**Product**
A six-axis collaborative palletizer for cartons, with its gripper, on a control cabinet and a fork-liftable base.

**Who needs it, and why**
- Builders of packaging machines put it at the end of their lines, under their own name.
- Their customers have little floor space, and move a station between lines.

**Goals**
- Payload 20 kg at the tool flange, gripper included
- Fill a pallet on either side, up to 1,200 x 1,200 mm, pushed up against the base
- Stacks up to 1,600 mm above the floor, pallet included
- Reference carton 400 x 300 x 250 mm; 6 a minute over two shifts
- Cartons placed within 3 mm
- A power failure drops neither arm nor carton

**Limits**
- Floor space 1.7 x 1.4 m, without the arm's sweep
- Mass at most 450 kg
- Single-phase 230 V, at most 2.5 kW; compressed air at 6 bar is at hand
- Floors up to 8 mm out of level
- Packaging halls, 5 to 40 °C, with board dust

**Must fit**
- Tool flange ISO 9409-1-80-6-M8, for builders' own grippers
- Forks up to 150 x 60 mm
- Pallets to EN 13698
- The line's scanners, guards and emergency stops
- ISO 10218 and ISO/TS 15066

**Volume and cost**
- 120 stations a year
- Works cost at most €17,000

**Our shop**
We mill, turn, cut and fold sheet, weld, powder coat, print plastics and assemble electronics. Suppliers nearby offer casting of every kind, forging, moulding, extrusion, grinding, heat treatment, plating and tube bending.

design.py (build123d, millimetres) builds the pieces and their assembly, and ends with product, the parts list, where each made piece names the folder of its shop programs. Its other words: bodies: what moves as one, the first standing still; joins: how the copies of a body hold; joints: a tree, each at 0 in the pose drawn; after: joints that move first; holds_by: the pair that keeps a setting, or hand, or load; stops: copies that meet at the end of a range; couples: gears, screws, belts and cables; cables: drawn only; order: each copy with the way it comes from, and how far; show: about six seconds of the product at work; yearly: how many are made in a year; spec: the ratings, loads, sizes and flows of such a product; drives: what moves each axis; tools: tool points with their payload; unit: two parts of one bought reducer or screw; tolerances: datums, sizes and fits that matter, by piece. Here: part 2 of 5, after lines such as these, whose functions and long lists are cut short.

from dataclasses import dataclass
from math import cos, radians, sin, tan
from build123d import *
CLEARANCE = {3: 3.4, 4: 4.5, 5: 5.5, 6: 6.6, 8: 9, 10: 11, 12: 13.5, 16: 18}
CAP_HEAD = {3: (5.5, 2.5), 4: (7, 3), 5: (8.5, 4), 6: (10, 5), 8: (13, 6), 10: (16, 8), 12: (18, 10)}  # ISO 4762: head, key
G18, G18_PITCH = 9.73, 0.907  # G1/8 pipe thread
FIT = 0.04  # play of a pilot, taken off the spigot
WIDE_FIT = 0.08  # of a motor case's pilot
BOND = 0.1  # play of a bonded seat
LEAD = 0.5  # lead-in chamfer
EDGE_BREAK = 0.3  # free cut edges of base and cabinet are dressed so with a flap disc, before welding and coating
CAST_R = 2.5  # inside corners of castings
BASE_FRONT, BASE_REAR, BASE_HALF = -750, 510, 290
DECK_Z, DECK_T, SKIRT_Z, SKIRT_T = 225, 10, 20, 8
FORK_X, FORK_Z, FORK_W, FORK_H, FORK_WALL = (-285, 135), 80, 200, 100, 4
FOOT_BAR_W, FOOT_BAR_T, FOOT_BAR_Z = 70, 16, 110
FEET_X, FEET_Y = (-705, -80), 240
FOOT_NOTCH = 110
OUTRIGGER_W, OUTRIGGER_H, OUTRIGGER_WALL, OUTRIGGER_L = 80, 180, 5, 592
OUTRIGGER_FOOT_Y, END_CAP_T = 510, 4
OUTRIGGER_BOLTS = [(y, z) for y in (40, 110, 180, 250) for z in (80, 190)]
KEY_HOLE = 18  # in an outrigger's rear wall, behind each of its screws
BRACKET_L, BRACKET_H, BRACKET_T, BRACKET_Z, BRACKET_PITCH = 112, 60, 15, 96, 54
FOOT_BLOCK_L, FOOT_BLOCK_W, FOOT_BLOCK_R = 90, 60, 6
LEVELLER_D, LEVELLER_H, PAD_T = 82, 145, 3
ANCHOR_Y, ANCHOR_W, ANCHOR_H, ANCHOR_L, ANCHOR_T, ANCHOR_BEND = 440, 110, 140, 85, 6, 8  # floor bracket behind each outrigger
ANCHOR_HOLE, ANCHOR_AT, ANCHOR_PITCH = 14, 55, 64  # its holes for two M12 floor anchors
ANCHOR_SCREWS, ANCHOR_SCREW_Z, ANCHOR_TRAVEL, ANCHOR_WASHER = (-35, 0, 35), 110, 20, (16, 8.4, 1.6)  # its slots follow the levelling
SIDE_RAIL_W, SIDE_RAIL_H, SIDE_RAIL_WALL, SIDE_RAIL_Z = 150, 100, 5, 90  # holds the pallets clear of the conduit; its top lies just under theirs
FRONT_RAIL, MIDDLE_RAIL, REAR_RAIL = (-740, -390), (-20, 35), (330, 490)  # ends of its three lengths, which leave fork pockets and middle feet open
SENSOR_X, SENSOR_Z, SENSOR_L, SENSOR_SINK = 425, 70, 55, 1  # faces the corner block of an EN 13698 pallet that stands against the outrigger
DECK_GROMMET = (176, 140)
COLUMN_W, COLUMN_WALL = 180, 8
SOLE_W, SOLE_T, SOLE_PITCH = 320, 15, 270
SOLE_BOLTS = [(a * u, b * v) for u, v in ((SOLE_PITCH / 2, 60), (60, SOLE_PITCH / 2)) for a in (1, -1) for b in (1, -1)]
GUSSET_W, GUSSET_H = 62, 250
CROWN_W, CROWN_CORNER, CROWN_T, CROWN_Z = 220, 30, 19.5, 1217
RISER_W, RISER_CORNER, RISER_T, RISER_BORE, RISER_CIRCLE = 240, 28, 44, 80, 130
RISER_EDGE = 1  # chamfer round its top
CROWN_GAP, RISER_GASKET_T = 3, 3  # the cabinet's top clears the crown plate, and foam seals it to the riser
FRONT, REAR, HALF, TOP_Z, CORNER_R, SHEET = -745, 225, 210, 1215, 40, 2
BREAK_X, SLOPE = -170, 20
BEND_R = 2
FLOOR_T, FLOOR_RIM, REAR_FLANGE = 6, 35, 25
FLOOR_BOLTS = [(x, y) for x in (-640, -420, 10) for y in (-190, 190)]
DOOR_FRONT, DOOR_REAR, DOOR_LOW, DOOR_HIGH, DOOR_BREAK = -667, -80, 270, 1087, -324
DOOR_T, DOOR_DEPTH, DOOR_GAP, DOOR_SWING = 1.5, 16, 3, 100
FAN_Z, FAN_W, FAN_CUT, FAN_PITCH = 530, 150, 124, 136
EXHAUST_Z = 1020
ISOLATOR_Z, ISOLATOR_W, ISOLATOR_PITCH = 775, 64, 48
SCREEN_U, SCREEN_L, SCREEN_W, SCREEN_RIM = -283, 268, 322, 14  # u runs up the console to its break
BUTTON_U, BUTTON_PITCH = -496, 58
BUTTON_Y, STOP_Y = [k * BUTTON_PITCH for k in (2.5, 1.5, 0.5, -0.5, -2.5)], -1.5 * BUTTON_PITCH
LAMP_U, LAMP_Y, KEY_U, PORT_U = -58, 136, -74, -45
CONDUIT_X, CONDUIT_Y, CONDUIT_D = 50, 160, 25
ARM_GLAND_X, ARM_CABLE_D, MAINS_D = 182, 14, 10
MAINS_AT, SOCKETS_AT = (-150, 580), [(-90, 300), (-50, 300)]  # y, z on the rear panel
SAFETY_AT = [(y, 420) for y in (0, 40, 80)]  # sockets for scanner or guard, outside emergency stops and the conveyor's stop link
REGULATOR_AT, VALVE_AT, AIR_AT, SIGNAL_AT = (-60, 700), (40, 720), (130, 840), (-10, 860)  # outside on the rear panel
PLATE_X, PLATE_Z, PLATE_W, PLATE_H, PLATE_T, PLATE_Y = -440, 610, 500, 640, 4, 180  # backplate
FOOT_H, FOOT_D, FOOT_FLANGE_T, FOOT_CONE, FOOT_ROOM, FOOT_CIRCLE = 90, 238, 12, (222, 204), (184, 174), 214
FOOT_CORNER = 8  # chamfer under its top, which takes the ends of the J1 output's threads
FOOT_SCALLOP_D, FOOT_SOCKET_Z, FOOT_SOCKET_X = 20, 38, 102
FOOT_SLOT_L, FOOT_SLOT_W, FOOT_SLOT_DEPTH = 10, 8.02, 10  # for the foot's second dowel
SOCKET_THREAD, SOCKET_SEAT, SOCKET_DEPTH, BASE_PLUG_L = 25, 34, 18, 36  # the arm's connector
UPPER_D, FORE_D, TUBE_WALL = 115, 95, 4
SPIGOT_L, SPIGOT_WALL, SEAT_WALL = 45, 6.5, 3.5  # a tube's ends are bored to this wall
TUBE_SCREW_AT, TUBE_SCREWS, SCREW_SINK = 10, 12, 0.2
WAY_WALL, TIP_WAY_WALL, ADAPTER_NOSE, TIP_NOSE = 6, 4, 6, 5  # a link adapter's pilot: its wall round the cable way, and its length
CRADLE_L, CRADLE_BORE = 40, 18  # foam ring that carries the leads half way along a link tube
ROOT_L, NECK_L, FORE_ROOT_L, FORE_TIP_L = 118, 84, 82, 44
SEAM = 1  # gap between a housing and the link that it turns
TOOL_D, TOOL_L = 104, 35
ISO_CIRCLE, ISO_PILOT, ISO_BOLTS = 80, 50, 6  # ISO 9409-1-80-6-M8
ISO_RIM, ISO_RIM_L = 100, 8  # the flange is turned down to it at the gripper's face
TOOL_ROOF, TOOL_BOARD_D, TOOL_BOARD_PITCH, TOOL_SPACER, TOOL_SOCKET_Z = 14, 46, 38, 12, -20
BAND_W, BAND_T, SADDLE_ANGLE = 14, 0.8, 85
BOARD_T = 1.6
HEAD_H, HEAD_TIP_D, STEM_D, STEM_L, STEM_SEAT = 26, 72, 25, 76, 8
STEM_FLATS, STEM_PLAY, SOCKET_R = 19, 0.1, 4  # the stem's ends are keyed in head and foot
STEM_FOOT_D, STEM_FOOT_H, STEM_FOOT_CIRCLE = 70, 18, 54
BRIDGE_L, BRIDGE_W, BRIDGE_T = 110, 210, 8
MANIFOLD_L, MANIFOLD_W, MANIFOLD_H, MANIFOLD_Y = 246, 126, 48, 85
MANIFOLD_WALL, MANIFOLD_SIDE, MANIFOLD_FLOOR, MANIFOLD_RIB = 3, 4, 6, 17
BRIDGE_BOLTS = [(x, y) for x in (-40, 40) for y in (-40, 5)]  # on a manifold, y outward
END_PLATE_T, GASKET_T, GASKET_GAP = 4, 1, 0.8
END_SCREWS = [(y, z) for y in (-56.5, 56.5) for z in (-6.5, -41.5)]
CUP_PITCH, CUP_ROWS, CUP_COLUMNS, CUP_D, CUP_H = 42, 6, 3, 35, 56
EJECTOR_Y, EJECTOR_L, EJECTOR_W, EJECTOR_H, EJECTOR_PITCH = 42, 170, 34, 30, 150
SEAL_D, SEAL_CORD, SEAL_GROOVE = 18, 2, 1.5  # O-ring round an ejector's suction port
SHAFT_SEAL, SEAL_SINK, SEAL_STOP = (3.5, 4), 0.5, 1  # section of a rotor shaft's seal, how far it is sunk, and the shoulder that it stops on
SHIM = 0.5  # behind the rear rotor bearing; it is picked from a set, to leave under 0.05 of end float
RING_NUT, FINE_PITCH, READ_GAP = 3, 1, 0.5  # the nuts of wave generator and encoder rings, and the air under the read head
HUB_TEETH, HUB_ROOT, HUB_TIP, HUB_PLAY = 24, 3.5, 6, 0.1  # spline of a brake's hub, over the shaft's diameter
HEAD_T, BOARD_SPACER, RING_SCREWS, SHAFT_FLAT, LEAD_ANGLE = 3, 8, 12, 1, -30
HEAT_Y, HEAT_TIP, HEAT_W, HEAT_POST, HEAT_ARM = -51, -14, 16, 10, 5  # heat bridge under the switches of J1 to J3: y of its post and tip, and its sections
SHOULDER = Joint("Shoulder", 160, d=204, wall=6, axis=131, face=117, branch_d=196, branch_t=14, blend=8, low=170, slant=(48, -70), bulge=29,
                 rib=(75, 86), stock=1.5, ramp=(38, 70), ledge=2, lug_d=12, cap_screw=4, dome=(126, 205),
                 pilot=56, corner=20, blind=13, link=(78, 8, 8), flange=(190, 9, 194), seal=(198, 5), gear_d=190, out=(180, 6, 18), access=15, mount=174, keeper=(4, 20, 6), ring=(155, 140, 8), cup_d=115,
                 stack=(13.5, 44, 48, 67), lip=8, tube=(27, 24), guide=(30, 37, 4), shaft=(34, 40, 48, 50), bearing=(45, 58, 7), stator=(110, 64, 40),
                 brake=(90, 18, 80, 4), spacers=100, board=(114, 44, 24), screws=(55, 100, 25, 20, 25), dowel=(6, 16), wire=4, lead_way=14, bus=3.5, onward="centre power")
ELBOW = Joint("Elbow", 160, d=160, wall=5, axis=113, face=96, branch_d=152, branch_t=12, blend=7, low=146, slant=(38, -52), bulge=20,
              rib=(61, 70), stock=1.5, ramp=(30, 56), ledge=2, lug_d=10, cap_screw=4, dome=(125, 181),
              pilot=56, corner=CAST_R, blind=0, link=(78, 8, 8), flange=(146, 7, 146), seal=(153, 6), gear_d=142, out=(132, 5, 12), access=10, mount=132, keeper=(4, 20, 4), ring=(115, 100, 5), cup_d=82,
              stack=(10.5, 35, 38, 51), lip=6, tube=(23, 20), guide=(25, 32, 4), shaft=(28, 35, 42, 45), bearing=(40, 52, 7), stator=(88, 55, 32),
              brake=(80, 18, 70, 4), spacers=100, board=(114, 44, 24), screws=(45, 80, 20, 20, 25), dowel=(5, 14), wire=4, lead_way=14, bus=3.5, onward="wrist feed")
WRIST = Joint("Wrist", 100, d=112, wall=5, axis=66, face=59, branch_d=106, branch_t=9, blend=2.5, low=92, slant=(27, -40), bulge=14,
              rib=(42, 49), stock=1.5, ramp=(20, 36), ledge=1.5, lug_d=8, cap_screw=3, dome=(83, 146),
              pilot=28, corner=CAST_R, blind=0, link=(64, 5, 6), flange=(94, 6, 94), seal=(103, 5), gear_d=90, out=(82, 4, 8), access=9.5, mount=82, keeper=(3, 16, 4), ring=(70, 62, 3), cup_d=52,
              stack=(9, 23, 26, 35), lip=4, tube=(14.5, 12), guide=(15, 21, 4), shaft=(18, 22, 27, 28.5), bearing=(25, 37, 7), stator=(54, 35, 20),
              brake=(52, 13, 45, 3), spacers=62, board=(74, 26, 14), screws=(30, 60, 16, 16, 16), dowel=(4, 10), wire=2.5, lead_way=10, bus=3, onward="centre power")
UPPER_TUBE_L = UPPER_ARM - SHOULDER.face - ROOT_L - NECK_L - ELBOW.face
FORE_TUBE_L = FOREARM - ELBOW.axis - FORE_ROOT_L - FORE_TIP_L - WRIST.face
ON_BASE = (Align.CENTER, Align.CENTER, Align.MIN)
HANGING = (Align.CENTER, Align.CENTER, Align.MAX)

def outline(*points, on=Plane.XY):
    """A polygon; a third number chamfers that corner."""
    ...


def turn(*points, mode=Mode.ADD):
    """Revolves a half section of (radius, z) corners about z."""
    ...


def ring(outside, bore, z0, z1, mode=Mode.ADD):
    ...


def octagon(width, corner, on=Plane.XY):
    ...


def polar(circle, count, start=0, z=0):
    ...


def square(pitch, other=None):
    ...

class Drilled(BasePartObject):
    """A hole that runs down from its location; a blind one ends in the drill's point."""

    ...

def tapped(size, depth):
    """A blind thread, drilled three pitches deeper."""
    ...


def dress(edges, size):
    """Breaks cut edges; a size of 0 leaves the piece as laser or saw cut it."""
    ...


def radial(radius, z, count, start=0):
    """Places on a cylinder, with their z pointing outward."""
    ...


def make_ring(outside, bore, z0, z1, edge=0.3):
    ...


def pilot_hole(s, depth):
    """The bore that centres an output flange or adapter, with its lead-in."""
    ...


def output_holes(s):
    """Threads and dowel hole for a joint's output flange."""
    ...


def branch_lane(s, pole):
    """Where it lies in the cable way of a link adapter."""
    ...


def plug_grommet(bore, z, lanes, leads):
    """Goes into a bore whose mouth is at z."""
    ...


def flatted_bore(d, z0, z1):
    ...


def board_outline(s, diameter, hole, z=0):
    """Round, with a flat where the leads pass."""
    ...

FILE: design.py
def make_stator(s):
    outside, bore, end = (s.stator[0] - BOND) / 2, s.stator[1] / 2, s.stator_z + s.stator[2]
    with BuildPart() as piece:
        turn((bore + 1.5, s.stator_z), (outside, s.stator_z, LEAD), (outside, s.iron_z), (outside - 2.5, s.iron_z), (outside - 2.5, end, 1), (bore + 1.5, end, 1),
             (bore + 1.5, s.iron_z), (bore, s.iron_z), (bore, s.stator_z + 2), (bore + 1.5, s.stator_z + 2))
    return piece.part


def make_rotor(s):
    return make_ring(s.stator[1] - 1.2, s.shaft[2], s.stator_z + 2, s.iron_z)


def bearing_ring(size, seat, play):
    bore, outside, width = size
    r, vee = bore / 2 + 0.21 * (outside - bore) + play, 0.1 * (outside - bore)
    with BuildPart() as piece:
        turn((seat / 2, 0, 0.3), (r, 0), (r, width / 2 - vee), (r + vee, width / 2), (r, width / 2 + vee), (r, width), (seat / 2, width, 0.3))
    return piece.part


def make_bearing_inner(size):
    return bearing_ring(size, size[0], 0)


def make_bearing_outer(size):
    return bearing_ring(size, size[1], 0.05)


def make_bearing_shim(s):
    return make_ring(s.bearing[1] - 0.2, s.bearing[0] + 6, s.hub_z[0], s.hub_z[0] + SHIM, 0.1)


def make_cap_washer(s):
    bore, outside, thickness = s.washer
    return make_ring(outside, bore, 0, thickness, 0.1)


def make_shaft_seal(s):
    r, z, (high, wide) = s.bearing[0] / 2, s.spline_z + SEAL_SINK, SHAFT_SEAL
    with BuildPart() as seal:
        turn((r, z), (r + high, z), (r + high, z + wide, 0.3), (r + 2, z + wide), (r + 2, z + 2), (r, z + 1))
    return seal.part


def make_lip_seal(s):
    inside, outside = s.flange[0] / 2, s.seal[0] / 2
    with BuildPart() as seal:
        turn((inside, SEAM + 1), (inside + 1, SEAM), (outside, SEAM), (outside, SEAM + s.seal[1]), (outside - 2, SEAM + s.seal[1]), (outside - 2, SEAM + 2.5), (inside, SEAM + 2.5))
    return seal.part


def brake_seat(s):
    """Where the heads of the brake's screws bear."""
    return s.brake_z + s.screws[3] - 7


def make_brake(s):
    with BuildPart() as brake:
        ring(s.brake[0], s.tail + HUB_TIP + 1, s.brake_z, s.encoder_z)
        ring(s.brake[2] - 2 * s.brake[3] + 0.4, 0, s.brake_z + 1.8, s.brake_z + 5.2, mode=Mode.SUBTRACT)
        with Locations(*polar(s.brake[2], 3, 0, s.encoder_z)):
            Drilled(CLEARANCE[s.brake[3]], s.brake[1])
            Drilled(CAP_HEAD[s.brake[3]][0] + 0.5, s.encoder_z - brake_seat(s))
    return brake.part


def hub_spline(s, z, play=0):
    with BuildSketch(Plane.XY.offset(z)) as spline:
        Circle((s.tail + HUB_ROOT) / 2 + play)
        with PolarLocations((s.tail + HUB_TIP) / 2 + play, HUB_TEETH):
            Rectangle(2, s.tail / 15 + 2 * play, align=(Align.MAX, Align.CENTER))
    return spline.sketch


def make_brake_hub(s):
    """Clamped between the rear bearing's inner ring and the motor encoder's ring."""
    with BuildPart() as hub:
        ring(s.tail + HUB_ROOT, 0, *s.hub_z)
        extrude(hub_spline(s, s.brake_z + 1), amount=6)
        flatted_bore(s.tail, *s.hub_z)
        ring(s.tail + 0.2, 0, s.hub_z[0], s.brake_z + 1.5, mode=Mode.SUBTRACT)
    return hub.part


def make_brake_disc(s):
    """Slides on the hub's teeth, so that the armature pinches both of its faces."""
    with BuildPart() as disc:
        ring(s.brake[2] - 2 * s.brake[3], 0, s.brake_z + 2, s.brake_z + 5)
        extrude(hub_spline(s, s.brake_z, HUB_PLAY), amount=s.brake[1], mode=Mode.SUBTRACT)
    return disc.part


def make_motor_encoder_ring(s):
    r, top = s.tail / 2, s.head_z - READ_GAP
    with BuildPart() as piece:
        turn((0, s.hub_z[1]), (r + 2.5, s.hub_z[1]), (r + 2.5, s.encoder_z + 0.5), (r + 8, s.encoder_z + 0.5), (r + 8, top), (r + 4, top), (r + 4, s.rotor_nut_z), (0, s.rotor_nut_z))
        flatted_bore(s.tail, s.hub_z[1], top)
    return piece.part


def make_output_encoder_ring(s):
    """Its collar bears on the guide bearing's inner ring."""
    bore, low, under = s.guide[0] / 2, s.guide_z + s.guide[2], s.shaft_z[1] + 0.5
    with BuildPart() as piece:
        turn((bore, low, 0.2), (bore + 1.2, low), (bore + 1.2, under), (s.tail / 2 + 3.5, under), (s.tail / 2 + 3.5, s.tube_nut_z), (bore, s.tube_nut_z))
    return piece.part


def make_ring_nut(d):
    with BuildPart() as nut:
        ring(d + 6, d, 0, RING_NUT)
        with Locations(*polar(d + 6, 4, 45)):
            Box(2.4, 3, RING_NUT, align=ON_BASE, mode=Mode.SUBTRACT)
    return nut.part


def make_encoder_head(s):
    with BuildPart() as head:
        extrude(board_outline(s, s.spacers + 7, s.guide[0] + 8, s.head_z), amount=HEAD_T)
        if s is not WRIST:  # clears the heat bridge
            with Locations((0, HEAT_Y, s.head_z)):
                Box(HEAT_W + 2, HEAT_POST + 2, HEAD_T, align=ON_BASE, mode=Mode.SUBTRACT)
    return head.part


# ================================================================ foot and links
def make_foot():
    s, flange = SHOULDER, FOOT_D / 2
    with BuildPart() as foot:
        turn((FOOT_ROOM[0] / 2, 0), (flange, 0, LEAD), (flange, FOOT_FLANGE_T, 1), (FOOT_CONE[0] / 2, FOOT_FLANGE_T), (FOOT_CONE[1] / 2, FOOT_H, 1), (0, FOOT_H),
             (0, FOOT_H - s.branch_t), (FOOT_ROOM[1] / 2, FOOT_H - s.branch_t, FOOT_CORNER))
        with Locations(*polar(FOOT_CIRCLE, 6, 30, FOOT_H)):
            Drilled(FOOT_SCALLOP_D, FOOT_H - FOOT_FLANGE_T + 1)
            Drilled(CLEARANCE[10], FOOT_H)
        centring, clocking = polar(FOOT_CIRCLE, 2, 60)  # one dowel stands in a hole, the other in a slot that points at it
        with Locations(centring * Rot(180, 0, 0)):
            Drilled(8, 11, blind=True)
        with BuildSketch(Plane(clocking)):
            SlotOverall(FOOT_SLOT_L, FOOT_SLOT_W)
        extrude(amount=FOOT_SLOT_DEPTH, mode=Mode.SUBTRACT)
        with Locations(Pos(0, 0, FOOT_H) * Rot(0, 0, 90)):  # the J1 output
            pilot_hole(s, s.branch_t)
            output_holes(s)
        with Locations(*radial(flange, FOOT_SOCKET_Z, 1)):  # M25 x 1.5 for the arm's socket
            Drilled(SOCKET_SEAT, flange - FOOT_SOCKET_X)
            Drilled(SOCKET_THREAD, 35)
    return foot.part


def make_base_socket():  # the arm's leads are crimped into its back
    r = SOCKET_THREAD / 2
    with BuildPart() as socket:
        turn((0, -SOCKET_DEPTH), (r - 2, -SOCKET_DEPTH, 1), (r - 2, -10), (r, -10), (r, 0), (r + 3, 0), (r + 3, 3), (r - 1, 3), (r - 1, 14, LEAD), (0, 14))
    return socket.part


def make_base_plug():
    r = SOCKET_THREAD / 2
    with BuildPart() as plug:
        turn((r - 0.95, 3, LEAD), (r + 2, 3), (r + 2, 18, 1), (r, 18), (r - 2, BASE_PLUG_L, 1), (0, BASE_PLUG_L), (0, 14), (r - 0.95, 14))
    return plug.part


def flare(wide, land, narrow, length, hollow, inset=0):
    """Three points of the arc from a housing's diameter down to a tube's."""
    return [(wide / 2 - inset, land), ((wide + narrow) / 4 - hollow - inset, (land + length) / 2), (narrow / 2 - inset, length)]


def spigot(tube, z):
    """Outside and bore of the spigot that is bonded into a link tube."""
    r = tube / 2 - SEAT_WALL
    return r - BOND / 2, r - SPIGOT_WALL, z + SPIGOT_L


def tube_screws(tube, z):
    return radial(tube / 2, z, TUBE_SCREWS, 180 / TUBE_SCREWS)


def adapter_section(before, arc, after):
    with BuildSketch(Plane.XZ) as half:
        with BuildLine():
            ThreePointArc(*arc)
            Polyline(arc[-1], *after, *before, arc[0])
        make_face()
    return half.sketch


LAND = 12  # the straight part of an adapter, by which it is chucked
FLARES = {"root": (SHOULDER.branch_d, LAND, UPPER_D, ROOT_L, 6), "neck": (ELBOW.branch_d, LAND, UPPER_D, NECK_L, 1), "fore": (ELBOW.d, LAND, FORE_D, FORE_ROOT_L, 3)}


def adapter_room(s, shape):
    """The cored hollow of an upper arm adapter, from its floor to its mouth."""
    _, bore, end = spigot(shape[2], shape[3])
    wide, middle, _ = flare(*shape, inset=9)
    floor = s.branch_t + s.stock
    return adapter_section([(0, end), (0, floor), (wide[0] - 6 - CAST_R, floor), (wide[0] - 6, floor + CAST_R)], [(wide[0] - 6, floor + 4), middle, (bore, shape[3] - 3)], [(bore, end)])


def upper_arm_adapter(s, shape):
    wide, _, tube, length, _ = shape
    outside, bore, end = spigot(tube, length)
    pilot, nose = (s.pilot - FIT) / 2, -ADAPTER_NOSE
    with BuildPart() as piece:
        revolve(adapter_section([(0, end), (0, nose), (pilot - LEAD, nose), (pilot, nose + LEAD), (pilot, 0), (wide / 2 - LEAD, 0), (wide / 2, LEAD)], flare(*shape),
                                [(outside, length), (outside, end - 1), (outside - 1, end)]), Axis.Z)
        revolve(adapter_room(s, shape), Axis.Z, mode=Mode.SUBTRACT)
        # faced seat of the screws, cable way and dowel
        ring(2 * bore - 2, 0, s.branch_t, s.branch_t + s.stock, mode=Mode.SUBTRACT)
        ring(s.pilot - 2 * WAY_WALL, 0, nose, s.branch_t, mode=Mode.SUBTRACT)
        with Locations(*polar(s.link[0], s.link[2], 180 / s.link[2], s.branch_t)):
            Drilled(CLEARANCE[s.link[1]], s.branch_t)
        with Locations(polar(s.out[0], 1, s.half_pitch)[0] * Rot(180, 0, 0)):
            Drilled(s.dowel[0], s.flange[1] + 1, blind=True)
        with Locations(*tube_screws(2 * outside, length + TUBE_SCREW_AT)):
            Drilled(4, SPIGOT_WALL + 1)
    return piece.part


def make_upper_arm_root():
    return upper_arm_adapter(SHOULDER, FLARES["root"])


def make_upper_arm_neck():
    return upper_arm_adapter(ELBOW, FLARES["neck"])


FORE_COLLAR, FORE_BORE, FORE_NOSE = 144, 102, 6  # the forearm root inside the corner housing


def fore_root_room():
    _, bore, end = spigot(FORE_D, FORE_ROOT_L)
    wide, middle, _ = flare(*FLARES["fore"], inset=10)
    seat = -ELBOW.rib[0]
    return adapter_section([(0, end), (0, seat - FORE_NOSE), (FORE_BORE / 2, seat - FORE_NOSE), (FORE_BORE / 2, seat + 10), (FORE_COLLAR / 2 - 7, seat + 26)],
                           [(FORE_COLLAR / 2 - 7, wide[1] + 3), middle, (bore, FORE_ROOT_L - 3)], [(bore, end)])


def make_forearm_root():
    s = ELBOW
    outside, _, end = spigot(FORE_D, FORE_ROOT_L)
    seat, pilot = -s.rib[0], (s.ring[0] - WIDE_FIT) / 2
    with BuildPart() as piece:
        revolve(adapter_section([(0, end), (0, seat - FORE_NOSE), (pilot - LEAD, seat - FORE_NOSE), (pilot, seat - FORE_NOSE + LEAD), (pilot, seat), (s.gear_d / 2, seat),
                                 (s.gear_d / 2, seat + 4), (FORE_COLLAR / 2, seat + 6), (FORE_COLLAR / 2, 0), (s.r - LEAD, 0), (s.r, LEAD)], flare(*FLARES["fore"]),
                                [(outside, FORE_ROOT_L), (outside, end - 1), (outside - 1, end)]), Axis.Z)
        revolve(fore_root_room(), Axis.Z, mode=Mode.SUBTRACT)
        with Locations(Plane((0, 0, seat), x_dir=(1, 0, 0), z_dir=(0, 0, -1))):
            with PolarLocations(s.mount / 2, s.out[2], s.half_pitch):
                tapped(s.out[1], 13)
            with PolarLocations(s.mount / 2, 1, s.dowel_angle):
                Drilled(s.dowel[0], 9, blind=True)
        with Locations(*tube_screws(2 * outside, FORE_ROOT_L + TUBE_SCREW_AT)):
            Drilled(4, SPIGOT_WALL + 1)
    return piece.part


def make_forearm_tip():
    s = WRIST
    outside, bore, end = spigot(FORE_D, FORE_TIP_L)
    pilot, way = (s.pilot - FIT) / 2, s.pilot / 2 - TIP_WAY_WALL
    with BuildPart() as piece:
        turn((way, -TIP_NOSE, LEAD), (pilot, -TIP_NOSE, LEAD), (pilot, 0), (s.branch_d / 2, 0, LEAD), (s.branch_d / 2, LAND), (FORE_D / 2, FORE_TIP_L), (outside, FORE_TIP_L),
             (outside, end, 1), (bore, end, LEAD), (bore, s.branch_t), (way, s.branch_t, LEAD))
        with Locations(*polar(s.link[0], s.link[2], 180 / s.link[2], s.branch_t)):
            Drilled(CLEARANCE[s.link[1]], s.branch_t)
        with Locations(polar(s.out[0], 1, s.half_pitch)[0] * Rot(180, 0, 0)):
            Drilled(s.dowel[0], s.flange[1] + 0.5, blind=True)
        with Locations(*tube_screws(2 * outside, FORE_TIP_L + TUBE_SCREW_AT)):
            Drilled(4, SPIGOT_WALL + 1)
    return piece.part


def link_tube_screws(d, length):
    return [spot * Pos(0, 0, -SCREW_SINK) for z in (TUBE_SCREW_AT, length - TUBE_SCREW_AT) for spot in tube_screws(d, z)]


def link_tube(d, length):
    seat, bore, depth = d / 2 - SEAT_WALL, d / 2 - TUBE_WALL, SPIGOT_L + 1
    with BuildPart() as tube:
        turn((seat, 0, LEAD), (d / 2, 0), (d / 2, length), (seat, length, LEAD), (seat, length - depth), (bore, length - depth), (bore, depth), (seat, depth))
        with Locations(*link_tube_screws(d, length)):  # they lie under the bands
            CounterSinkHole(CLEARANCE[4] / 2, 1.12 * 4, TUBE_WALL + 1, counter_sink_angle=90)
    return tube.part


def make_upper_arm_tube():
    return link_tube(UPPER_D, UPPER_TUBE_L)


def make_forearm_tube():
    return link_tube(FORE_D, FORE_TUBE_L)


def make_upper_arm_grommet():  # clamps the leads in root and neck, and comes out through the housing
    return plug_grommet(SHOULDER.pilot - 2 * WAY_WALL, -ADAPTER_NOSE, lambda pole: branch_lane(SHOULDER, pole), SHOULDER)


def make_forearm_grommet():
    return plug_grommet(WRIST.pilot - 2 * TIP_WAY_WALL, -TIP_NOSE, lambda pole: branch_lane(WRIST, pole), WRIST)


def make_cradle(tube):
    return make_ring(tube - 2 * TUBE_WALL, CRADLE_BORE, -CRADLE_L / 2, CRADLE_L / 2, 2)


def saddle_r(tube):
    return tube / 2 + BAND_T + 1 + CONDUIT_D / 2


def make_band(tube):
    """Worm-drive band with a saddle for the conduit."""
    with BuildPart() as band:
        with BuildSketch():
            Circle(tube / 2 + BAND_T)
            with Locations((saddle_r(tube), 0)):
                Circle(CONDUIT_D / 2 + 1.2)
                Circle(CONDUIT_D / 2 + 0.2, mode=Mode.SUBTRACT)
            with PolarLocations(tube / 2 + 3, 1, 35):
                Rectangle(8, 16)
            Circle(tube / 2, mode=Mode.SUBTRACT)
        extrude(amount=BAND_W / 2, both=True)
    return band.part


def make_tool_flange():
    s, r = WRIST, TOOL_D / 2
    with BuildPart() as flange:
        turn((s.pilot / 2, 0, LEAD), (r, 0, 1), (r, ISO_RIM_L - TOOL_L, LEAD), (ISO_RIM / 2, ISO_RIM_L - TOOL_L), (ISO_RIM / 2, -TOOL_L, 1), (ISO_PILOT / 2, -TOOL_L, LEAD), (ISO_PILOT / 2, -TOOL_ROOF), (s.pilot / 2, -TOOL_ROOF))
        with PolarLocations(s.out[0] / 2, s.out[2]):
            tapped(s.out[1], 9)
        with PolarLocations(s.out[0] / 2, 1, s.half_pitch):
            Drilled(s.dowel[0], 7, blind=True)
        with Locations(Plane((0, 0, -TOOL_L), x_dir=(1, 0, 0), z_dir=(0, 0, -1))):  # ISO 9409-1-80-6-M8
            with PolarLocations(ISO_CIRCLE / 2, ISO_BOLTS, 30):
                tapped(8, 14)
            with PolarLocations(ISO_CIRCLE / 2, 1):
                Drilled(8, 10, blind=True)
        with Locations(*[spot * Rot(180, 0, 0) for spot in polar(TOOL_BOARD_PITCH, 2, 90, -TOOL_ROOF)]):
            tapped(3, 8)
        with Locations(*radial(r, TOOL_SOCKET_Z, 1, 180)):  # M8 tool socket
            Drilled(8, 15)
            Drilled(7, r - ISO_PILOT / 2 + 1)
    return flange.part


def make_tool_board():
    with BuildPart() as board:
        with BuildSketch():
            Circle(TOOL_BOARD_D / 2)
            with PolarLocations(TOOL_BOARD_PITCH / 2, 2, 90):
                Circle(1.6, mode=Mode.SUBTRACT)
        extrude(amount=BOARD_T)
    return board.part


def make_tool_socket():
    with BuildPart() as socket:
        turn((0, -14), (4, -14), (4, 0), (5.5, 0), (5.5, 18, 1), (0, 18))
    return socket.part


# ================================================================ gripper
HEAD_PILOT, HEAD_SEAT = 4, 14  # spigot into the tool flange; straight rim above the cone, 5 more than the grip of the M8 screws


def stem_socket(on):
    """A pocket that takes the stem's flats, with a lead-in."""
    size = (STEM_D + STEM_PLAY, STEM_FLATS + STEM_PLAY)
    with BuildSketch(on) as pocket:
        RectangleRounded(*size, SOCKET_R)
    with BuildSketch(on) as mouth:
        RectangleRounded(*[side + 2 * LEAD for side in size], SOCKET_R + LEAD)
    return extrude(pocket.sketch, amount=-STEM_SEAT) + extrude(mouth.sketch, amount=-2 * LEAD, taper=45)


HEAD_SOCKET, FOOT_SOCKET = stem_socket(Plane((0, 0, -HEAD_H), x_dir=(1, 0, 0), z_dir=(0, 0, -1))), stem_socket(Plane.XY.offset(STEM_FOOT_H))


def make_gripper_head():
    pilot = (ISO_PILOT - FIT) / 2
    with BuildPart() as head:
        turn((CLEARANCE[10] / 2, -12), (9, -12), (9, HEAD_PILOT, LEAD), (pilot, HEAD_PILOT, LEAD), (pilot, 0), (TOOL_D / 2, 0, LEAD), (TOOL_D / 2, -HEAD_SEAT),
             (HEAD_TIP_D / 2, -HEAD_H), (CLEARANCE[10] / 2, -HEAD_H))
        add(HEAD_SOCKET, mode=Mode.SUBTRACT)
        with Locations(Plane((0, 0, -HEAD_H), x_dir=(1, 0, 0), z_dir=(0, 0, -1))):
            with PolarLocations(ISO_CIRCLE / 2, ISO_BOLTS, 30):
                Drilled(CLEARANCE[8], HEAD_H)
                Drilled(15, HEAD_H - HEAD_SEAT + 5)
        with Locations((ISO_CIRCLE / 2, 0)):
            Drilled(8, 10, blind=True)
    return head.part


def make_gripper_stem():
    r = STEM_D / 2
    with BuildPart() as stem:
        turn((0, 0), (r, 0, LEAD), (r, STEM_L, LEAD), (0, STEM_L))
        with Locations(*[(0, k * (STEM_FLATS + STEM_D) / 2, z) for k in (-1, 1) for z in (0, STEM_L)]):
            Box(STEM_D, STEM_D, 2 * (STEM_SEAT + 1), mode=Mode.SUBTRACT)
        with Locations(Pos(0, 0, STEM_L), Rot(180, 0, 0)):
            tapped(10, 22)
    return stem.part


def make_stem_foot():
    with BuildPart() as foot:
        turn((CLEARANCE[10] / 2, 0), (STEM_FOOT_D / 2, 0, LEAD), (STEM_FOOT_D / 2, 8, LEAD), (STEM_D / 2 + 6, 8), (STEM_D / 2 + 6, STEM_FOOT_H, 1), (CLEARANCE[10] / 2, STEM_FOOT_H))
        add(FOOT_SOCKET, mode=Mode.SUBTRACT)
        with Locations(*polar(STEM_FOOT_CIRCLE, 4, 45, 8)):
            Drilled(CLEARANCE[6], 8)
    return foot.part


BRIDGE_HOLES = [(x, k * (MANIFOLD_Y + y)) for k in (-1, 1) for x, y in BRIDGE_BOLTS]
TEE_Y, TEE_PITCH, TEE_ENTRY = 66, 36, 30


def make_bridge():
    with BuildPart() as bridge:
        with BuildSketch():
            RectangleRounded(BRIDGE_L, BRIDGE_W, 8)
            Circle(10, mode=Mode.SUBTRACT)
            with PolarLocations(STEM_FOOT_CIRCLE / 2, 4, 45):
                Circle(3, mode=Mode.SUBTRACT)
            with Locations(*BRIDGE_HOLES):
                Circle(CLEARANCE[6] / 2, mode=Mode.SUBTRACT)
            with Locations((-TEE_PITCH / 2, TEE_Y), (TEE_PITCH / 2, TEE_Y)):
                Circle(2, mode=Mode.SUBTRACT)
        extrude(amount=BRIDGE_T)
    return bridge.part


def cup_grid():
    return [((i - (CUP_ROWS - 1) / 2) * CUP_PITCH, (j - (CUP_COLUMNS - 1) / 2) * CUP_PITCH) for i in range(CUP_ROWS) for j in range(CUP_COLUMNS)]


def manifold_room():
    """The vacuum chamber. Ribs and corner blocks take the screws, so that no thread runs into it"""
    with BuildSketch() as room:
        with Locations((0, -MANIFOLD_H / 2)):
            Rectangle(MANIFOLD_W - 2 * MANIFOLD_SIDE, MANIFOLD_H - 2 * MANIFOLD_WALL)
        with Locations(*END_SCREWS):
            Rectangle(11, 11, mode=Mode.SUBTRACT)
        with Locations(*[(y, 0) for y in {EJECTOR_Y, *[y for _, y in BRIDGE_BOLTS]}]):
            Rectangle(10, 2 * MANIFOLD_RIB, mode=Mode.SUBTRACT)
        with Locations((0, -MANIFOLD_H)):
            with GridLocations(CUP_PITCH, 1, CUP_COLUMNS, 1):
                Rectangle(19, 2 * MANIFOLD_FLOOR, mode=Mode.SUBTRACT)
        fillet(room.vertices(), 1)
    return room.sketch


def manifold_section(x):
    with BuildSketch(Plane.YZ.offset(x)) as section:
        with Locations((0, -MANIFOLD_H / 2)):
            RectangleRounded(MANIFOLD_W, MANIFOLD_H, 2)
        with Locations(*[(k * MANIFOLD_W / 2, -MANIFOLD_H / 2) for k in (-1, 1)]):
            Rectangle(3, 4, mode=Mode.SUBTRACT)
        add(manifold_room(), mode=Mode.SUBTRACT)
    return section.sketch

def make_manifold():
    with BuildPart() as manifold:
        extrude(manifold_section(-MANIFOLD_L / 2), amount=MANIFOLD_L)
        with Locations(*[(x, y, MANIFOLD_FLOOR - MANIFOLD_H) for x, y in cup_grid()]):  # G1/8
            Drilled(G18, MANIFOLD_FLOOR)
        with Locations(*BRIDGE_BOLTS):
            tapped(6, 10)
        with Locations((-EJECTOR_PITCH / 2, EJECTOR_Y), (EJECTOR_PITCH / 2, EJECTOR_Y)):
            tapped(4, 9)
        with Locations((0, EJECTOR_Y)):  # suction port
            Drilled(12, MANIFOLD_RIB)
        with Locations(*[Pos(k * MANIFOLD_L / 2, y, z) * Rot(0, 90 * k, 0) for k in (-1, 1) for y, z in END_SCREWS]):
            tapped(4, 10)
    return manifold.part


def end_outline():
    with BuildSketch() as plan:
        RectangleRounded(MANIFOLD_W + 2, MANIFOLD_H + 2, 3)
        with Locations(*[(y, z + MANIFOLD_H / 2) for y, z in END_SCREWS]):
            Circle(CLEARANCE[4] / 2, mode=Mode.SUBTRACT)
    return plan.sketch


def make_end_plate():
    with BuildPart() as plate:
        extrude(end_outline(), amount=END_PLATE_T)
    return plate.part


def make_end_gasket():
    with BuildPart() as gasket:
        extrude(end_outline(), amount=GASKET_T)
    return gasket.part


def make_cup_fitting():
    with BuildPart() as fitting:
        with BuildSketch():
            RegularPolygon(7, 6, major_radius=False)
        extrude(amount=-9)
        ring(G18, 0, 0, MANIFOLD_FLOOR)
        ring(8, 0, -18, -9)
        Hole(2.5)
    return fitting.part


def make_cup():
    r = CUP_D / 2
    with BuildPart() as cup:
        turn((4, -9), (8, -9), (9, -22), (r - 1.5, -29), (r - 1.5, -31), (10.5, -35), (r - 0.5, -41), (r - 0.5, -43), (11, -47), (r, 1 - CUP_H), (r, -CUP_H), (r - 1.5, -CUP_H),
             (8.5, -47), (r - 3, -42), (8, -35), (r - 4, -30), (6.5, -23), (4, -18))
    return cup.part


def make_ejector():
    """Multistage ejector with its vacuum switch; air comes in at +x and leaves through the silencer."""
    with BuildPart() as ejector:
        Box(EJECTOR_L, EJECTOR_W, 8, align=ON_BASE)
        Box(EJECTOR_PITCH - 20, EJECTOR_W, EJECTOR_H, align=ON_BASE)
        chamfer(ejector.edges().filter_by(Axis.X).group_by(Axis.Z)[-1], 3)
        with Locations((-35, 0, EJECTOR_H)):
            Cylinder(12, 10, align=ON_BASE)
        with Locations((40, 0, EJECTOR_H)):
            Cylinder(7, 16, align=ON_BASE)
        with Locations((0, 0, EJECTOR_H)):
            Box(24, 16, 8, align=ON_BASE)
        with Locations((-EJECTOR_PITCH / 2, 0, 8), (EJECTOR_PITCH / 2, 0, 8)):
            Drilled(CLEARANCE[4], 8)
        with Locations((0, 0, 18)):
            Drilled(12, 18)
        ring(SEAL_D + 2.6, SEAL_D - 2.6, 0, SEAL_GROOVE, mode=Mode.SUBTRACT)
        with Locations(Pos(0, 0, 18)):
            Cylinder(3, 80, rotation=(0, 90, 0), mode=Mode.SUBTRACT)
        with Locations((40, 0, EJECTOR_H + 16), (-35, 0, EJECTOR_H + 10)):
            Drilled(6, 26)
    return ejector.part


def make_ejector_seal():
    with BuildPart() as seal:
        Torus(SEAL_D / 2, SEAL_CORD / 2)
    return seal.part


def make_air_tee():
    """Takes the conduit at -x, and feeds both ejectors from its top."""
    with BuildPart() as tee:
        Box(TEE_PITCH + 12, 32, 5, align=ON_BASE)
        Box(TEE_PITCH - 10, 32, 44, align=ON_BASE)
        with Locations((-TEE_PITCH / 2, 0, 5), (TEE_PITCH / 2, 0, 5)):
            Drilled(CLEARANCE[4], 5)
        with Locations(Pos(5 - TEE_PITCH / 2, 0, TEE_ENTRY) * Rot(0, -90, 0)):
            Drilled(14, 20)
        with Locations((0, -8, 44), (0, 8, 44)):
            Drilled(6, 44 - TEE_ENTRY)
    return tee.part


# ================================================================ base
def box_section(w, h, wall, on):
    with BuildSketch(on) as section:
        RectangleRounded(w, h, 2 * wall)
        RectangleRounded(w - 2 * wall, h - 2 * wall, wall, mode=Mode.SUBTRACT)
    return section.sketch


INSIDE_HALF = BASE_HALF - SKIRT_T
DECK_UNDER = DECK_Z - DECK_T


def make_deck(broken=EDGE_BREAK):
    with BuildPart() as deck:
        with BuildSketch():
            with Locations((BASE_FRONT, 0)):
                Rectangle(BASE_REAR - BASE_FRONT, 2 * BASE_HALF, align=(Align.MIN, Align.CENTER))
            for spots, d in ((SOLE_BOLTS, 10), (FLOOR_BOLTS, CLEARANCE[6]), ([DECK_GROMMET], 20)):
                with Locations(*spots):
                    Circle(d / 2, mode=Mode.SUBTRACT)
        extrude(amount=DECK_T)
        dress(deck.faces().sort_by(Axis.Z)[-1].outer_wire().edges(), broken)
    return deck.part


def free_edges(plate):
    """The outline of the front or rear plate on both faces, less what is welded to deck and side plates."""
    rims = [e for face in plate.faces().filter_by(Plane.XY) for e in face.outer_wire().edges()]
    return [e for e in rims if e.center().Y < DECK_UNDER - 1 and abs(e.center().X) < INSIDE_HALF - 1]


def make_side_plate(broken=EDGE_BREAK):
    with BuildPart() as plate:
        with BuildSketch():
            with Locations((BASE_FRONT, SKIRT_Z)):
                Rectangle(BASE_REAR - BASE_FRONT, DECK_UNDER - SKIRT_Z, align=Align.MIN)
            with Locations(*[(x, SKIRT_Z) for x in FORK_X]):  # the forks' notches are open below
                RectangleRounded(FORK_W - 2 * FORK_WALL, 2 * (FORK_Z + FORK_H / 2 - FORK_WALL - SKIRT_Z), FORK_WALL, mode=Mode.SUBTRACT)
            with Locations((FEET_X[1], SKIRT_Z)):
                RectangleRounded(FOOT_NOTCH, 2 * (FOOT_BAR_Z - SKIRT_Z) - 10, 8, mode=Mode.SUBTRACT)
            with Locations((SENSOR_X, SENSOR_Z)):  # way for the sensor's lead
                Circle(9, mode=Mode.SUBTRACT)
        extrude(amount=SKIRT_T)
        dress(plate.faces().filter_by(Plane.XY).edges(), broken)
    return plate.part


def make_front_plate(broken=EDGE_BREAK):
    with BuildPart() as plate:
        with BuildSketch():
            with Locations((0, SKIRT_Z)):
                Rectangle(2 * INSIDE_HALF, DECK_UNDER - SKIRT_Z, align=(Align.CENTER, Align.MIN))
            with Locations(*[(k * (FEET_Y - 30), SKIRT_Z) for k in (-1, 1)]):
                RectangleRounded(FOOT_NOTCH, 130, 8, mode=Mode.SUBTRACT)
        extrude(amount=SKIRT_T)
        dress(free_edges(plate), broken)
    return plate.part


def make_rear_plate(broken=EDGE_BREAK):
    with BuildPart() as plate:
        with BuildSketch():
            with Locations((0, SKIRT_Z)):
                Rectangle(2 * INSIDE_HALF, DECK_UNDER - SKIRT_Z, align=(Align.CENTER, Align.MIN))
            with Locations(*[(k * y, z) for k in (-1, 1) for y, z in OUTRIGGER_BOLTS]):
                Circle(4, mode=Mode.SUBTRACT)
        extrude(amount=DECK_T)
        dress(free_edges(plate), broken)
    return plate.part


def make_fork_tube(broken=EDGE_BREAK):
    with BuildPart() as tube:
        extrude(box_section(FORK_W, FORK_H, FORK_WALL, Plane.XZ), amount=INSIDE_HALF, both=True)
        dress(tube.faces().filter_by(Plane.XZ).edges(), broken)
    return tube.part


def make_cross_rib():
    with BuildPart() as rib:
        with BuildSketch():
            Rectangle(2 * INSIDE_HALF, DECK_UNDER - FORK_Z - FORK_H / 2, align=(Align.CENTER, Align.MAX))
        extrude(amount=SKIRT_T)
    return rib.part


def make_foot_bar():
    with BuildPart() as bar:
        with BuildSketch():
            Rectangle(FOOT_BAR_W, 2 * INSIDE_HALF)
            with Locations((0, -FEET_Y), (0, FEET_Y)):
                Circle(8, mode=Mode.SUBTRACT)
        extrude(amount=FOOT_BAR_T)
    return bar.part


SIDE_RAIL_Y = [k * (BASE_HALF + SIDE_RAIL_W / 2) for k in (-1, 1)]


def side_rail(ends, broken):
    with BuildPart() as rail:
        extrude(box_section(SIDE_RAIL_W, SIDE_RAIL_H, SIDE_RAIL_WALL, Plane.YZ), amount=(ends[1] - ends[0]) / 2, both=True)
        dress(rail.faces().filter_by(Plane.YZ).edges(), broken)
    return rail.part


def make_front_rail(broken=EDGE_BREAK):
    return side_rail(FRONT_RAIL, broken)


def make_middle_rail(broken=EDGE_BREAK):
    return side_rail(MIDDLE_RAIL, broken)


def make_rear_rail(broken=EDGE_BREAK):
    """Tapped M18 through both walls, to fit either side of the base: the outer wall holds the sensor, and its lead leaves by the inner one"""
    with BuildPart() as rail:
        add(side_rail(REAR_RAIL, broken))
        with Locations(Pos(SENSOR_X - sum(REAR_RAIL) / 2, SIDE_RAIL_W / 2, SENSOR_Z - SIDE_RAIL_Z) * Rot(-90, 0, 0)):
            Drilled(18, SIDE_RAIL_W)
    return rail.part


OUTRIGGER_X, OUTRIGGER_Z = BASE_REAR + OUTRIGGER_W / 2, DECK_Z - OUTRIGGER_H / 2
BRACKET_Y = [OUTRIGGER_FOOT_Y + k * BRACKET_PITCH / 2 for k in (-1, 1)]


def outrigger(side, broken):
    with BuildPart() as tube:
        extrude(box_section(OUTRIGGER_W, OUTRIGGER_H, OUTRIGGER_WALL, Plane.XZ), amount=-side * OUTRIGGER_L)
        dress(tube.faces().filter_by(Plane.XZ).edges(), broken)
        front = lambda y, z: Pos(-OUTRIGGER_W / 2, side * y, z - OUTRIGGER_Z) * Rot(0, -90, 0)
        rear = lambda y, z: Pos(OUTRIGGER_W / 2, side * y, z - OUTRIGGER_Z) * Rot(0, 90, 0)
        with Locations(*[front(y, z) for y, z in OUTRIGGER_BOLTS]):
            Drilled(CLEARANCE[8], OUTRIGGER_WALL)
        with Locations(*[rear(y, z) for y, z in OUTRIGGER_BOLTS]):  # for the key
            Drilled(KEY_HOLE, OUTRIGGER_WALL)
        dress([e for e in tube.edges().filter_by(GeomType.CIRCLE) if abs(2 * e.radius - KEY_HOLE) < 0.01], broken)
        with Locations(*[rear(ANCHOR_Y + y, ANCHOR_SCREW_Z) for y in ANCHOR_SCREWS]):  # M8 for the floor bracket
            Drilled(8, OUTRIGGER_WALL)
        with Locations(*[front(y, BRACKET_Z) for y in BRACKET_Y]):
            Drilled(CLEARANCE[10], OUTRIGGER_WALL)
        with Locations((0, side * OUTRIGGER_FOOT_Y, OUTRIGGER_WALL - OUTRIGGER_H / 2)):
            Drilled(CLEARANCE[16], OUTRIGGER_WALL)
    return tube.part


def make_near_outrigger(broken=EDGE_BREAK):
    return outrigger(-1, broken)


def make_far_outrigger(broken=EDGE_BREAK):
    return outrigger(1, broken)


def make_outrigger_cap():
    with BuildPart() as end:
        with BuildSketch():
            RectangleRounded(OUTRIGGER_W, OUTRIGGER_H, 2 * OUTRIGGER_WALL)
        extrude(amount=END_CAP_T)
        extrude(box_section(OUTRIGGER_W - 2 * OUTRIGGER_WALL, OUTRIGGER_H - 2 * OUTRIGGER_WALL, OUTRIGGER_WALL / 2, Plane.XY), amount=-18)
    return end.part


def make_foot_bracket():
    with BuildPart() as bracket:
        with BuildSketch():
            RectangleRounded(BRACKET_L, BRACKET_H, 3)
        extrude(amount=BRACKET_T)
        with Locations(*[(k * BRACKET_PITCH / 2, 0, BRACKET_T) for k in (-1, 1)]):
            Drilled(CLEARANCE[10], BRACKET_T)
            Drilled(18, 10)
    return bracket.part


FOOT_BLOCK_Z = DECK_Z - OUTRIGGER_H + OUTRIGGER_WALL


def make_foot_block():  # the nut of an outrigger's foot; the lock nut draws it onto the tube's floor
    front = OUTRIGGER_WALL - OUTRIGGER_W / 2
    with BuildPart() as block:
        with BuildSketch(Plane.XZ):
            with Locations((front, 0)):
                RectangleRounded(FOOT_BLOCK_W, FOOT_BLOCK_W, FOOT_BLOCK_R, align=Align.MIN)
        extrude(amount=FOOT_BLOCK_L / 2, both=True)
        with Locations((0, 0, FOOT_BLOCK_W)):
            Drilled(16, FOOT_BLOCK_W)
            Drilled(CLEARANCE[16], FOOT_BLOCK_W - 25, blind=True)
        with Locations(*[Pos(front, k * BRACKET_PITCH / 2, BRACKET_Z - FOOT_BLOCK_Z) * Rot(0, -90, 0) for k in (-1, 1)]):
            tapped(10, 22)
    return block.part


def make_leveller():
    r = LEVELLER_D / 2
    with BuildPart() as foot:
        turn((0, PAD_T), (r, PAD_T), (r, 6), (14, 20), (11, 20), (11, 24), (8, 24), (8, LEVELLER_H, 1), (0, LEVELLER_H))
    return foot.part


def make_foot_pad():
    with BuildPart() as pad:
        ring(LEVELLER_D, 0, 0, PAD_T)
    return pad.part


def make_floor_bracket():
    """Lies on the floor behind an outrigger, where its anchors are drilled and set from above"""
    middle = ANCHOR_T / 2
    with BuildPart() as bracket:
        extrude(bent_strip([(middle, ANCHOR_H), (middle, middle), (ANCHOR_L, middle)], ANCHOR_T, ANCHOR_BEND, Plane.XZ), amount=ANCHOR_W / 2, both=True)
        with Locations(*[(ANCHOR_AT, k * ANCHOR_PITCH / 2, ANCHOR_T) for k in (-1, 1)]):
            Drilled(ANCHOR_HOLE, ANCHOR_T)
        with BuildSketch(Plane.YZ):
            with Locations(*[(y, ANCHOR_SCREW_Z) for y in ANCHOR_SCREWS]):
                SlotCenterToCenter(ANCHOR_TRAVEL, CLEARANCE[8], rotation=90)
        extrude(amount=ANCHOR_T, mode=Mode.SUBTRACT)
    return bracket.part


def make_pallet_sensor():
    with BuildPart() as sensor:
        turn((0, -SENSOR_L), (9, -SENSOR_L, 1), (9, 0, 0.5), (0, 0))
    return sensor.part


# ================================================================ pedestal
SOLE_Z = DECK_Z + SOLE_T
COLUMN_L = CROWN_Z - CROWN_T - SOLE_Z


def make_sole_plate():
    with BuildPart() as plate:
        with BuildSketch():
            add(octagon(SOLE_W, 60))
            Circle(60, mode=Mode.SUBTRACT)
            with Locations(*SOLE_BOLTS):
                Circle(CLEARANCE[10] / 2, mode=Mode.SUBTRACT)
        extrude(amount=SOLE_T)
    return plate.part


def make_column():
    with BuildPart() as column:
        extrude(box_section(COLUMN_W, COLUMN_W, COLUMN_WALL, Plane.XY), amount=COLUMN_L)
    return column.part


def make_gusset():
    with BuildPart() as gusset:
        extrude(outline((0, 0, 10), (GUSSET_W, 0), (GUSSET_W, 15), (12, GUSSET_H), (0, GUSSET_H)), amount=SKIRT_T)
    return gusset.part


def make_crown_plate():
    with BuildPart() as plate:
        extrude(octagon(CROWN_W, CROWN_CORNER), amount=CROWN_T)
        with Locations((0, 0, CROWN_T)):
            Drilled(RISER_BORE, CROWN_T)
            with PolarLocations(RISER_CIRCLE / 2, 6):
                Drilled(12, CROWN_T)
    return plate.part


def make_riser():
    with BuildPart() as riser:
        extrude(octagon(RISER_W, RISER_CORNER), amount=RISER_T)
        chamfer(riser.edges().group_by(Axis.Z)[-1], RISER_EDGE)
        with Locations((0, 0, RISER_T)):
            Drilled(RISER_BORE, RISER_T)
            with PolarLocations(RISER_CIRCLE / 2, 6):
                Drilled(CLEARANCE[12], RISER_T)
                Drilled(20, 13)
            with PolarLocations(FOOT_CIRCLE / 2, 6, 30):
                tapped(10, 22)
            with PolarLocations(FOOT_CIRCLE / 2, 2, 60):
                Drilled(8, 13, blind=True)
                Drilled(6, RISER_T)  # to drive the dowel out
    return riser.part


def make_riser_gasket():  # at its free thickness
    with BuildPart() as gasket:
        extrude(octagon(RISER_W - 1, RISER_CORNER), amount=RISER_GASKET_T)
        extrude(octagon(CROWN_W + 2 * CROWN_GAP, CROWN_CORNER), amount=RISER_GASKET_T, mode=Mode.SUBTRACT)
    return gasket.part


# ================================================================ cabinet
RISE = tan(radians(SLOPE))
CONSOLE = Location(Plane((BREAK_X, 0, TOP_Z), x_dir=(1, 0, RISE), z_dir=(-RISE, 0, 1)))
FRONT_FACE = Location(Plane((FRONT, 0, 0), x_dir=(0, -1, 0), z_dir=(-1, 0, 0)))
REAR_FACE = Location(Plane((REAR, 0, 0), x_dir=(0, 1, 0), z_dir=(1, 0, 0)))
DOOR_FACE = Location(Plane((0, -HALF, 0), x_dir=(1, 0, 0), z_dir=(0, -1, 0)))
BACKPLATE = Location(Plane((PLATE_X, PLATE_Y, PLATE_Z), x_dir=(1, 0, 0), z_dir=(0, -1, 0)))
SCREEN_SCREWS = [(SCREEN_U + u, y) for u, y in square(SCREEN_L - SCREEN_RIM, SCREEN_W - 80)]
SMALL_HOLES = [*[(BUTTON_U, y) for y in BUTTON_Y], (KEY_U, 0)]  # buttons and key switch
LARGE_HOLES = [(BUTTON_U, STOP_Y), *[(LAMP_U, k * LAMP_Y) for k in (-1, 1)], (PORT_U, 0)]  # emergency stop, lamps and service port
AIR_SCREWS = [(y, z + k * 30) for y, z in (REGULATOR_AT, VALVE_AT) for k in (-1, 1)]


def under_console(x):
    return TOP_Z + (x - BREAK_X) * RISE - SHEET / cos(radians(SLOPE))


def cabinet_plan(inset, z, rear=REAR):
    with BuildSketch(Plane.XY.offset(z)) as plan:
        with Locations((FRONT + inset, 0)):
            Rectangle(rear - FRONT - inset, 2 * (HALF - inset), align=(Align.MIN, Align.CENTER))
        fillet(plan.vertices().group_by(Axis.X)[0], max(CORNER_R - inset, 10))
    return plan.sketch


def door_corners(grow):
    shift = grow * tan(radians(SLOPE / 2))
    front, high = DOOR_FRONT - grow, DOOR_HIGH + grow
    return [(front, DOOR_LOW - grow), (DOOR_REAR + grow, DOOR_LOW - grow), (DOOR_REAR + grow, high), (DOOR_BREAK - shift, high), (front, high - (DOOR_BREAK - shift - front) * RISE)]


def vent_cut():
    Box(FAN_CUT, FAN_CUT, SHEET, align=HANGING, mode=Mode.SUBTRACT)
    with Locations(*square(FAN_PITCH)):
        Drilled(CLEARANCE[4], SHEET)


def make_wrap(broken=EDGE_BREAK):
    """Front and both sides, from one sheet."""
    corner_x, knee = FRONT + CORNER_R, BREAK_X + SHEET * tan(radians(SLOPE / 2))
    with BuildPart() as wrap:
        extrude(cabinet_plan(0, DECK_Z), amount=TOP_Z - DECK_Z)
        extrude(cabinet_plan(SHEET, DECK_Z), amount=TOP_Z - DECK_Z, mode=Mode.SUBTRACT)
        with BuildSketch(Plane.XZ) as above:
            Polygon((corner_x, under_console(corner_x)), (knee, TOP_Z - SHEET), (REAR, TOP_Z - SHEET), (REAR, TOP_Z), (corner_x, TOP_Z), align=None)
            fillet([v for v in above.vertices() if abs(v.X - knee) < 1], BEND_R)
        extrude(amount=HALF, both=True, mode=Mode.SUBTRACT)
        with Locations((FRONT, 0, under_console(FRONT))):
            Box(10, 2 * (HALF - CORNER_R), 300, align=ON_BASE, mode=Mode.SUBTRACT)
        for side in (-1, 1):  # round each corner the edge climbs with the console
            stations = []
            for angle in range(0, 91, 15):
                out = Vector(-cos(radians(angle)), side * sin(radians(angle)))
                edge = Vector(corner_x, side * (HALF - CORNER_R)) + out * CORNER_R
                ends = [edge + out * 3, edge - out * 5]
                stations.append(Face(Wire.make_polygon([p + Vector(0, 0, under_console(edge.X)) for p in ends] + [p + Vector(0, 0, TOP_Z + 5) for p in ends[::-1]])))
            loft(stations, mode=Mode.SUBTRACT)
        extrude(outline(*door_corners(DOOR_GAP), on=Plane(DOOR_FACE)), amount=-SHEET, mode=Mode.SUBTRACT)
        opening = [e for face in wrap.faces().filter_by(Plane.XZ) for wire in face.inner_wires() for e in wire.edges()]
        dress([*opening, *wrap.edges().filter_by(Axis.Z).group_by(Axis.X)[-1]], broken)
        with Locations(FRONT_FACE * Pos(0, FAN_Z)):
            vent_cut()
        with Locations(FRONT_FACE * Pos(0, ISOLATOR_Z)):
            Drilled(22, SHEET)
            with Locations(*square(ISOLATOR_PITCH)):
                Drilled(CLEARANCE[4], SHEET)
    return wrap.part


def bent_strip(points, thickness, radius, on):
    """The section of a sheet whose middle follows the points."""
    with BuildSketch(on) as section:
        with BuildLine():
            FilletPolyline(*points, radius=radius + thickness / 2)
        trace(line_width=thickness)
    return section.sketch


def make_console(broken=EDGE_BREAK):
    """Sloped console and flat top, from one sheet."""
    run = (BREAK_X - FRONT) / cos(radians(SLOPE)) + SHEET * RISE
    knee = (BREAK_X + SHEET / 2 * tan(radians(SLOPE / 2)), TOP_Z - SHEET / 2)
    nose = (CONSOLE * Pos(-run, 0, -SHEET / 2)).position
    with BuildPart() as console:
        extrude(bent_strip([(nose.X, nose.Z), knee, (REAR, knee[1])], SHEET, BEND_R, Plane.XZ), amount=HALF, both=True)
        long_r = CORNER_R / cos(radians(SLOPE))
        with BuildSketch(Plane(CONSOLE)):
            for side in (-1, 1):
                with Locations((long_r - run, side * (HALF - CORNER_R))):
                    Rectangle(long_r + 1, CORNER_R + 1, align=(Align.MAX, Align.MIN if side > 0 else Align.MAX))
                    Ellipse(long_r, CORNER_R, mode=Mode.SUBTRACT)
            with Locations((SCREEN_U, 0)):
                RectangleRounded(SCREEN_L - 2 * SCREEN_RIM, SCREEN_W - 2 * SCREEN_RIM, 3)
            for spots, d in ((SCREEN_SCREWS, CLEARANCE[4]), (SMALL_HOLES, 19.2), (LARGE_HOLES, 22.3)):
                with Locations(*spots):
                    Circle(d / 2)
        extrude(amount=-SHEET, mode=Mode.SUBTRACT)
        rim = [e for face in console.faces() if face.normal_at().Z > cos(radians(SLOPE + 1)) for e in face.outer_wire().edges()]
        dress([e for e in rim if rim.count(e) == 1], broken)
        extrude(octagon(CROWN_W + 2 * CROWN_GAP, CROWN_CORNER, Plane.XY.offset(TOP_Z)), amount=-SHEET, mode=Mode.SUBTRACT)
        for spot, d in (((CONDUIT_X, CONDUIT_Y), 25.4), ((CONDUIT_X, -CONDUIT_Y), 20.4), ((ARM_GLAND_X, 0), 20.4)):
            with Locations((*spot, TOP_Z)):
                Drilled(d, SHEET)
    return console.part


def make_rear_panel():
    x, y = REAR - SHEET / 2, HALF - 1.5 * SHEET
    with BuildPart() as panel:
        extrude(bent_strip([(REAR - REAR_FLANGE, -y), (x, -y), (x, y), (REAR - REAR_FLANGE, y)], SHEET, BEND_R, Plane.XY.offset(DECK_Z)), amount=TOP_Z - SHEET - DECK_Z, dir=(0, 0, 1))
        with Locations(REAR_FACE * Pos(0, EXHAUST_Z)):
            vent_cut()
        for spots, d in (([MAINS_AT, AIR_AT, SIGNAL_AT], 20.4), (SOCKETS_AT + SAFETY_AT, 16.3), (AIR_SCREWS, CLEARANCE[4])):
            with Locations(*[REAR_FACE * Pos(*spot) for spot in spots]):
                Drilled(d, SHEET)
    return panel.part


def make_floor_frame():
    with BuildPart() as frame:
        extrude(cabinet_plan(SHEET, 0, REAR - SHEET), amount=FLOOR_T)
        extrude(cabinet_plan(FLOOR_RIM, 0, REAR - FLOOR_RIM), amount=FLOOR_T, mode=Mode.SUBTRACT)
        with Locations(*[(REAR, k * HALF, 0) for k in (-1, 1)]):  # clears the rear panel's flanges
            Box(2 * REAR_FLANGE + 2, 14, FLOOR_T, align=ON_BASE, mode=Mode.SUBTRACT)
        with Locations(*[(x, y, FLOOR_T) for x, y in FLOOR_BOLTS]):
            Drilled(6, FLOOR_T)
    return frame.part
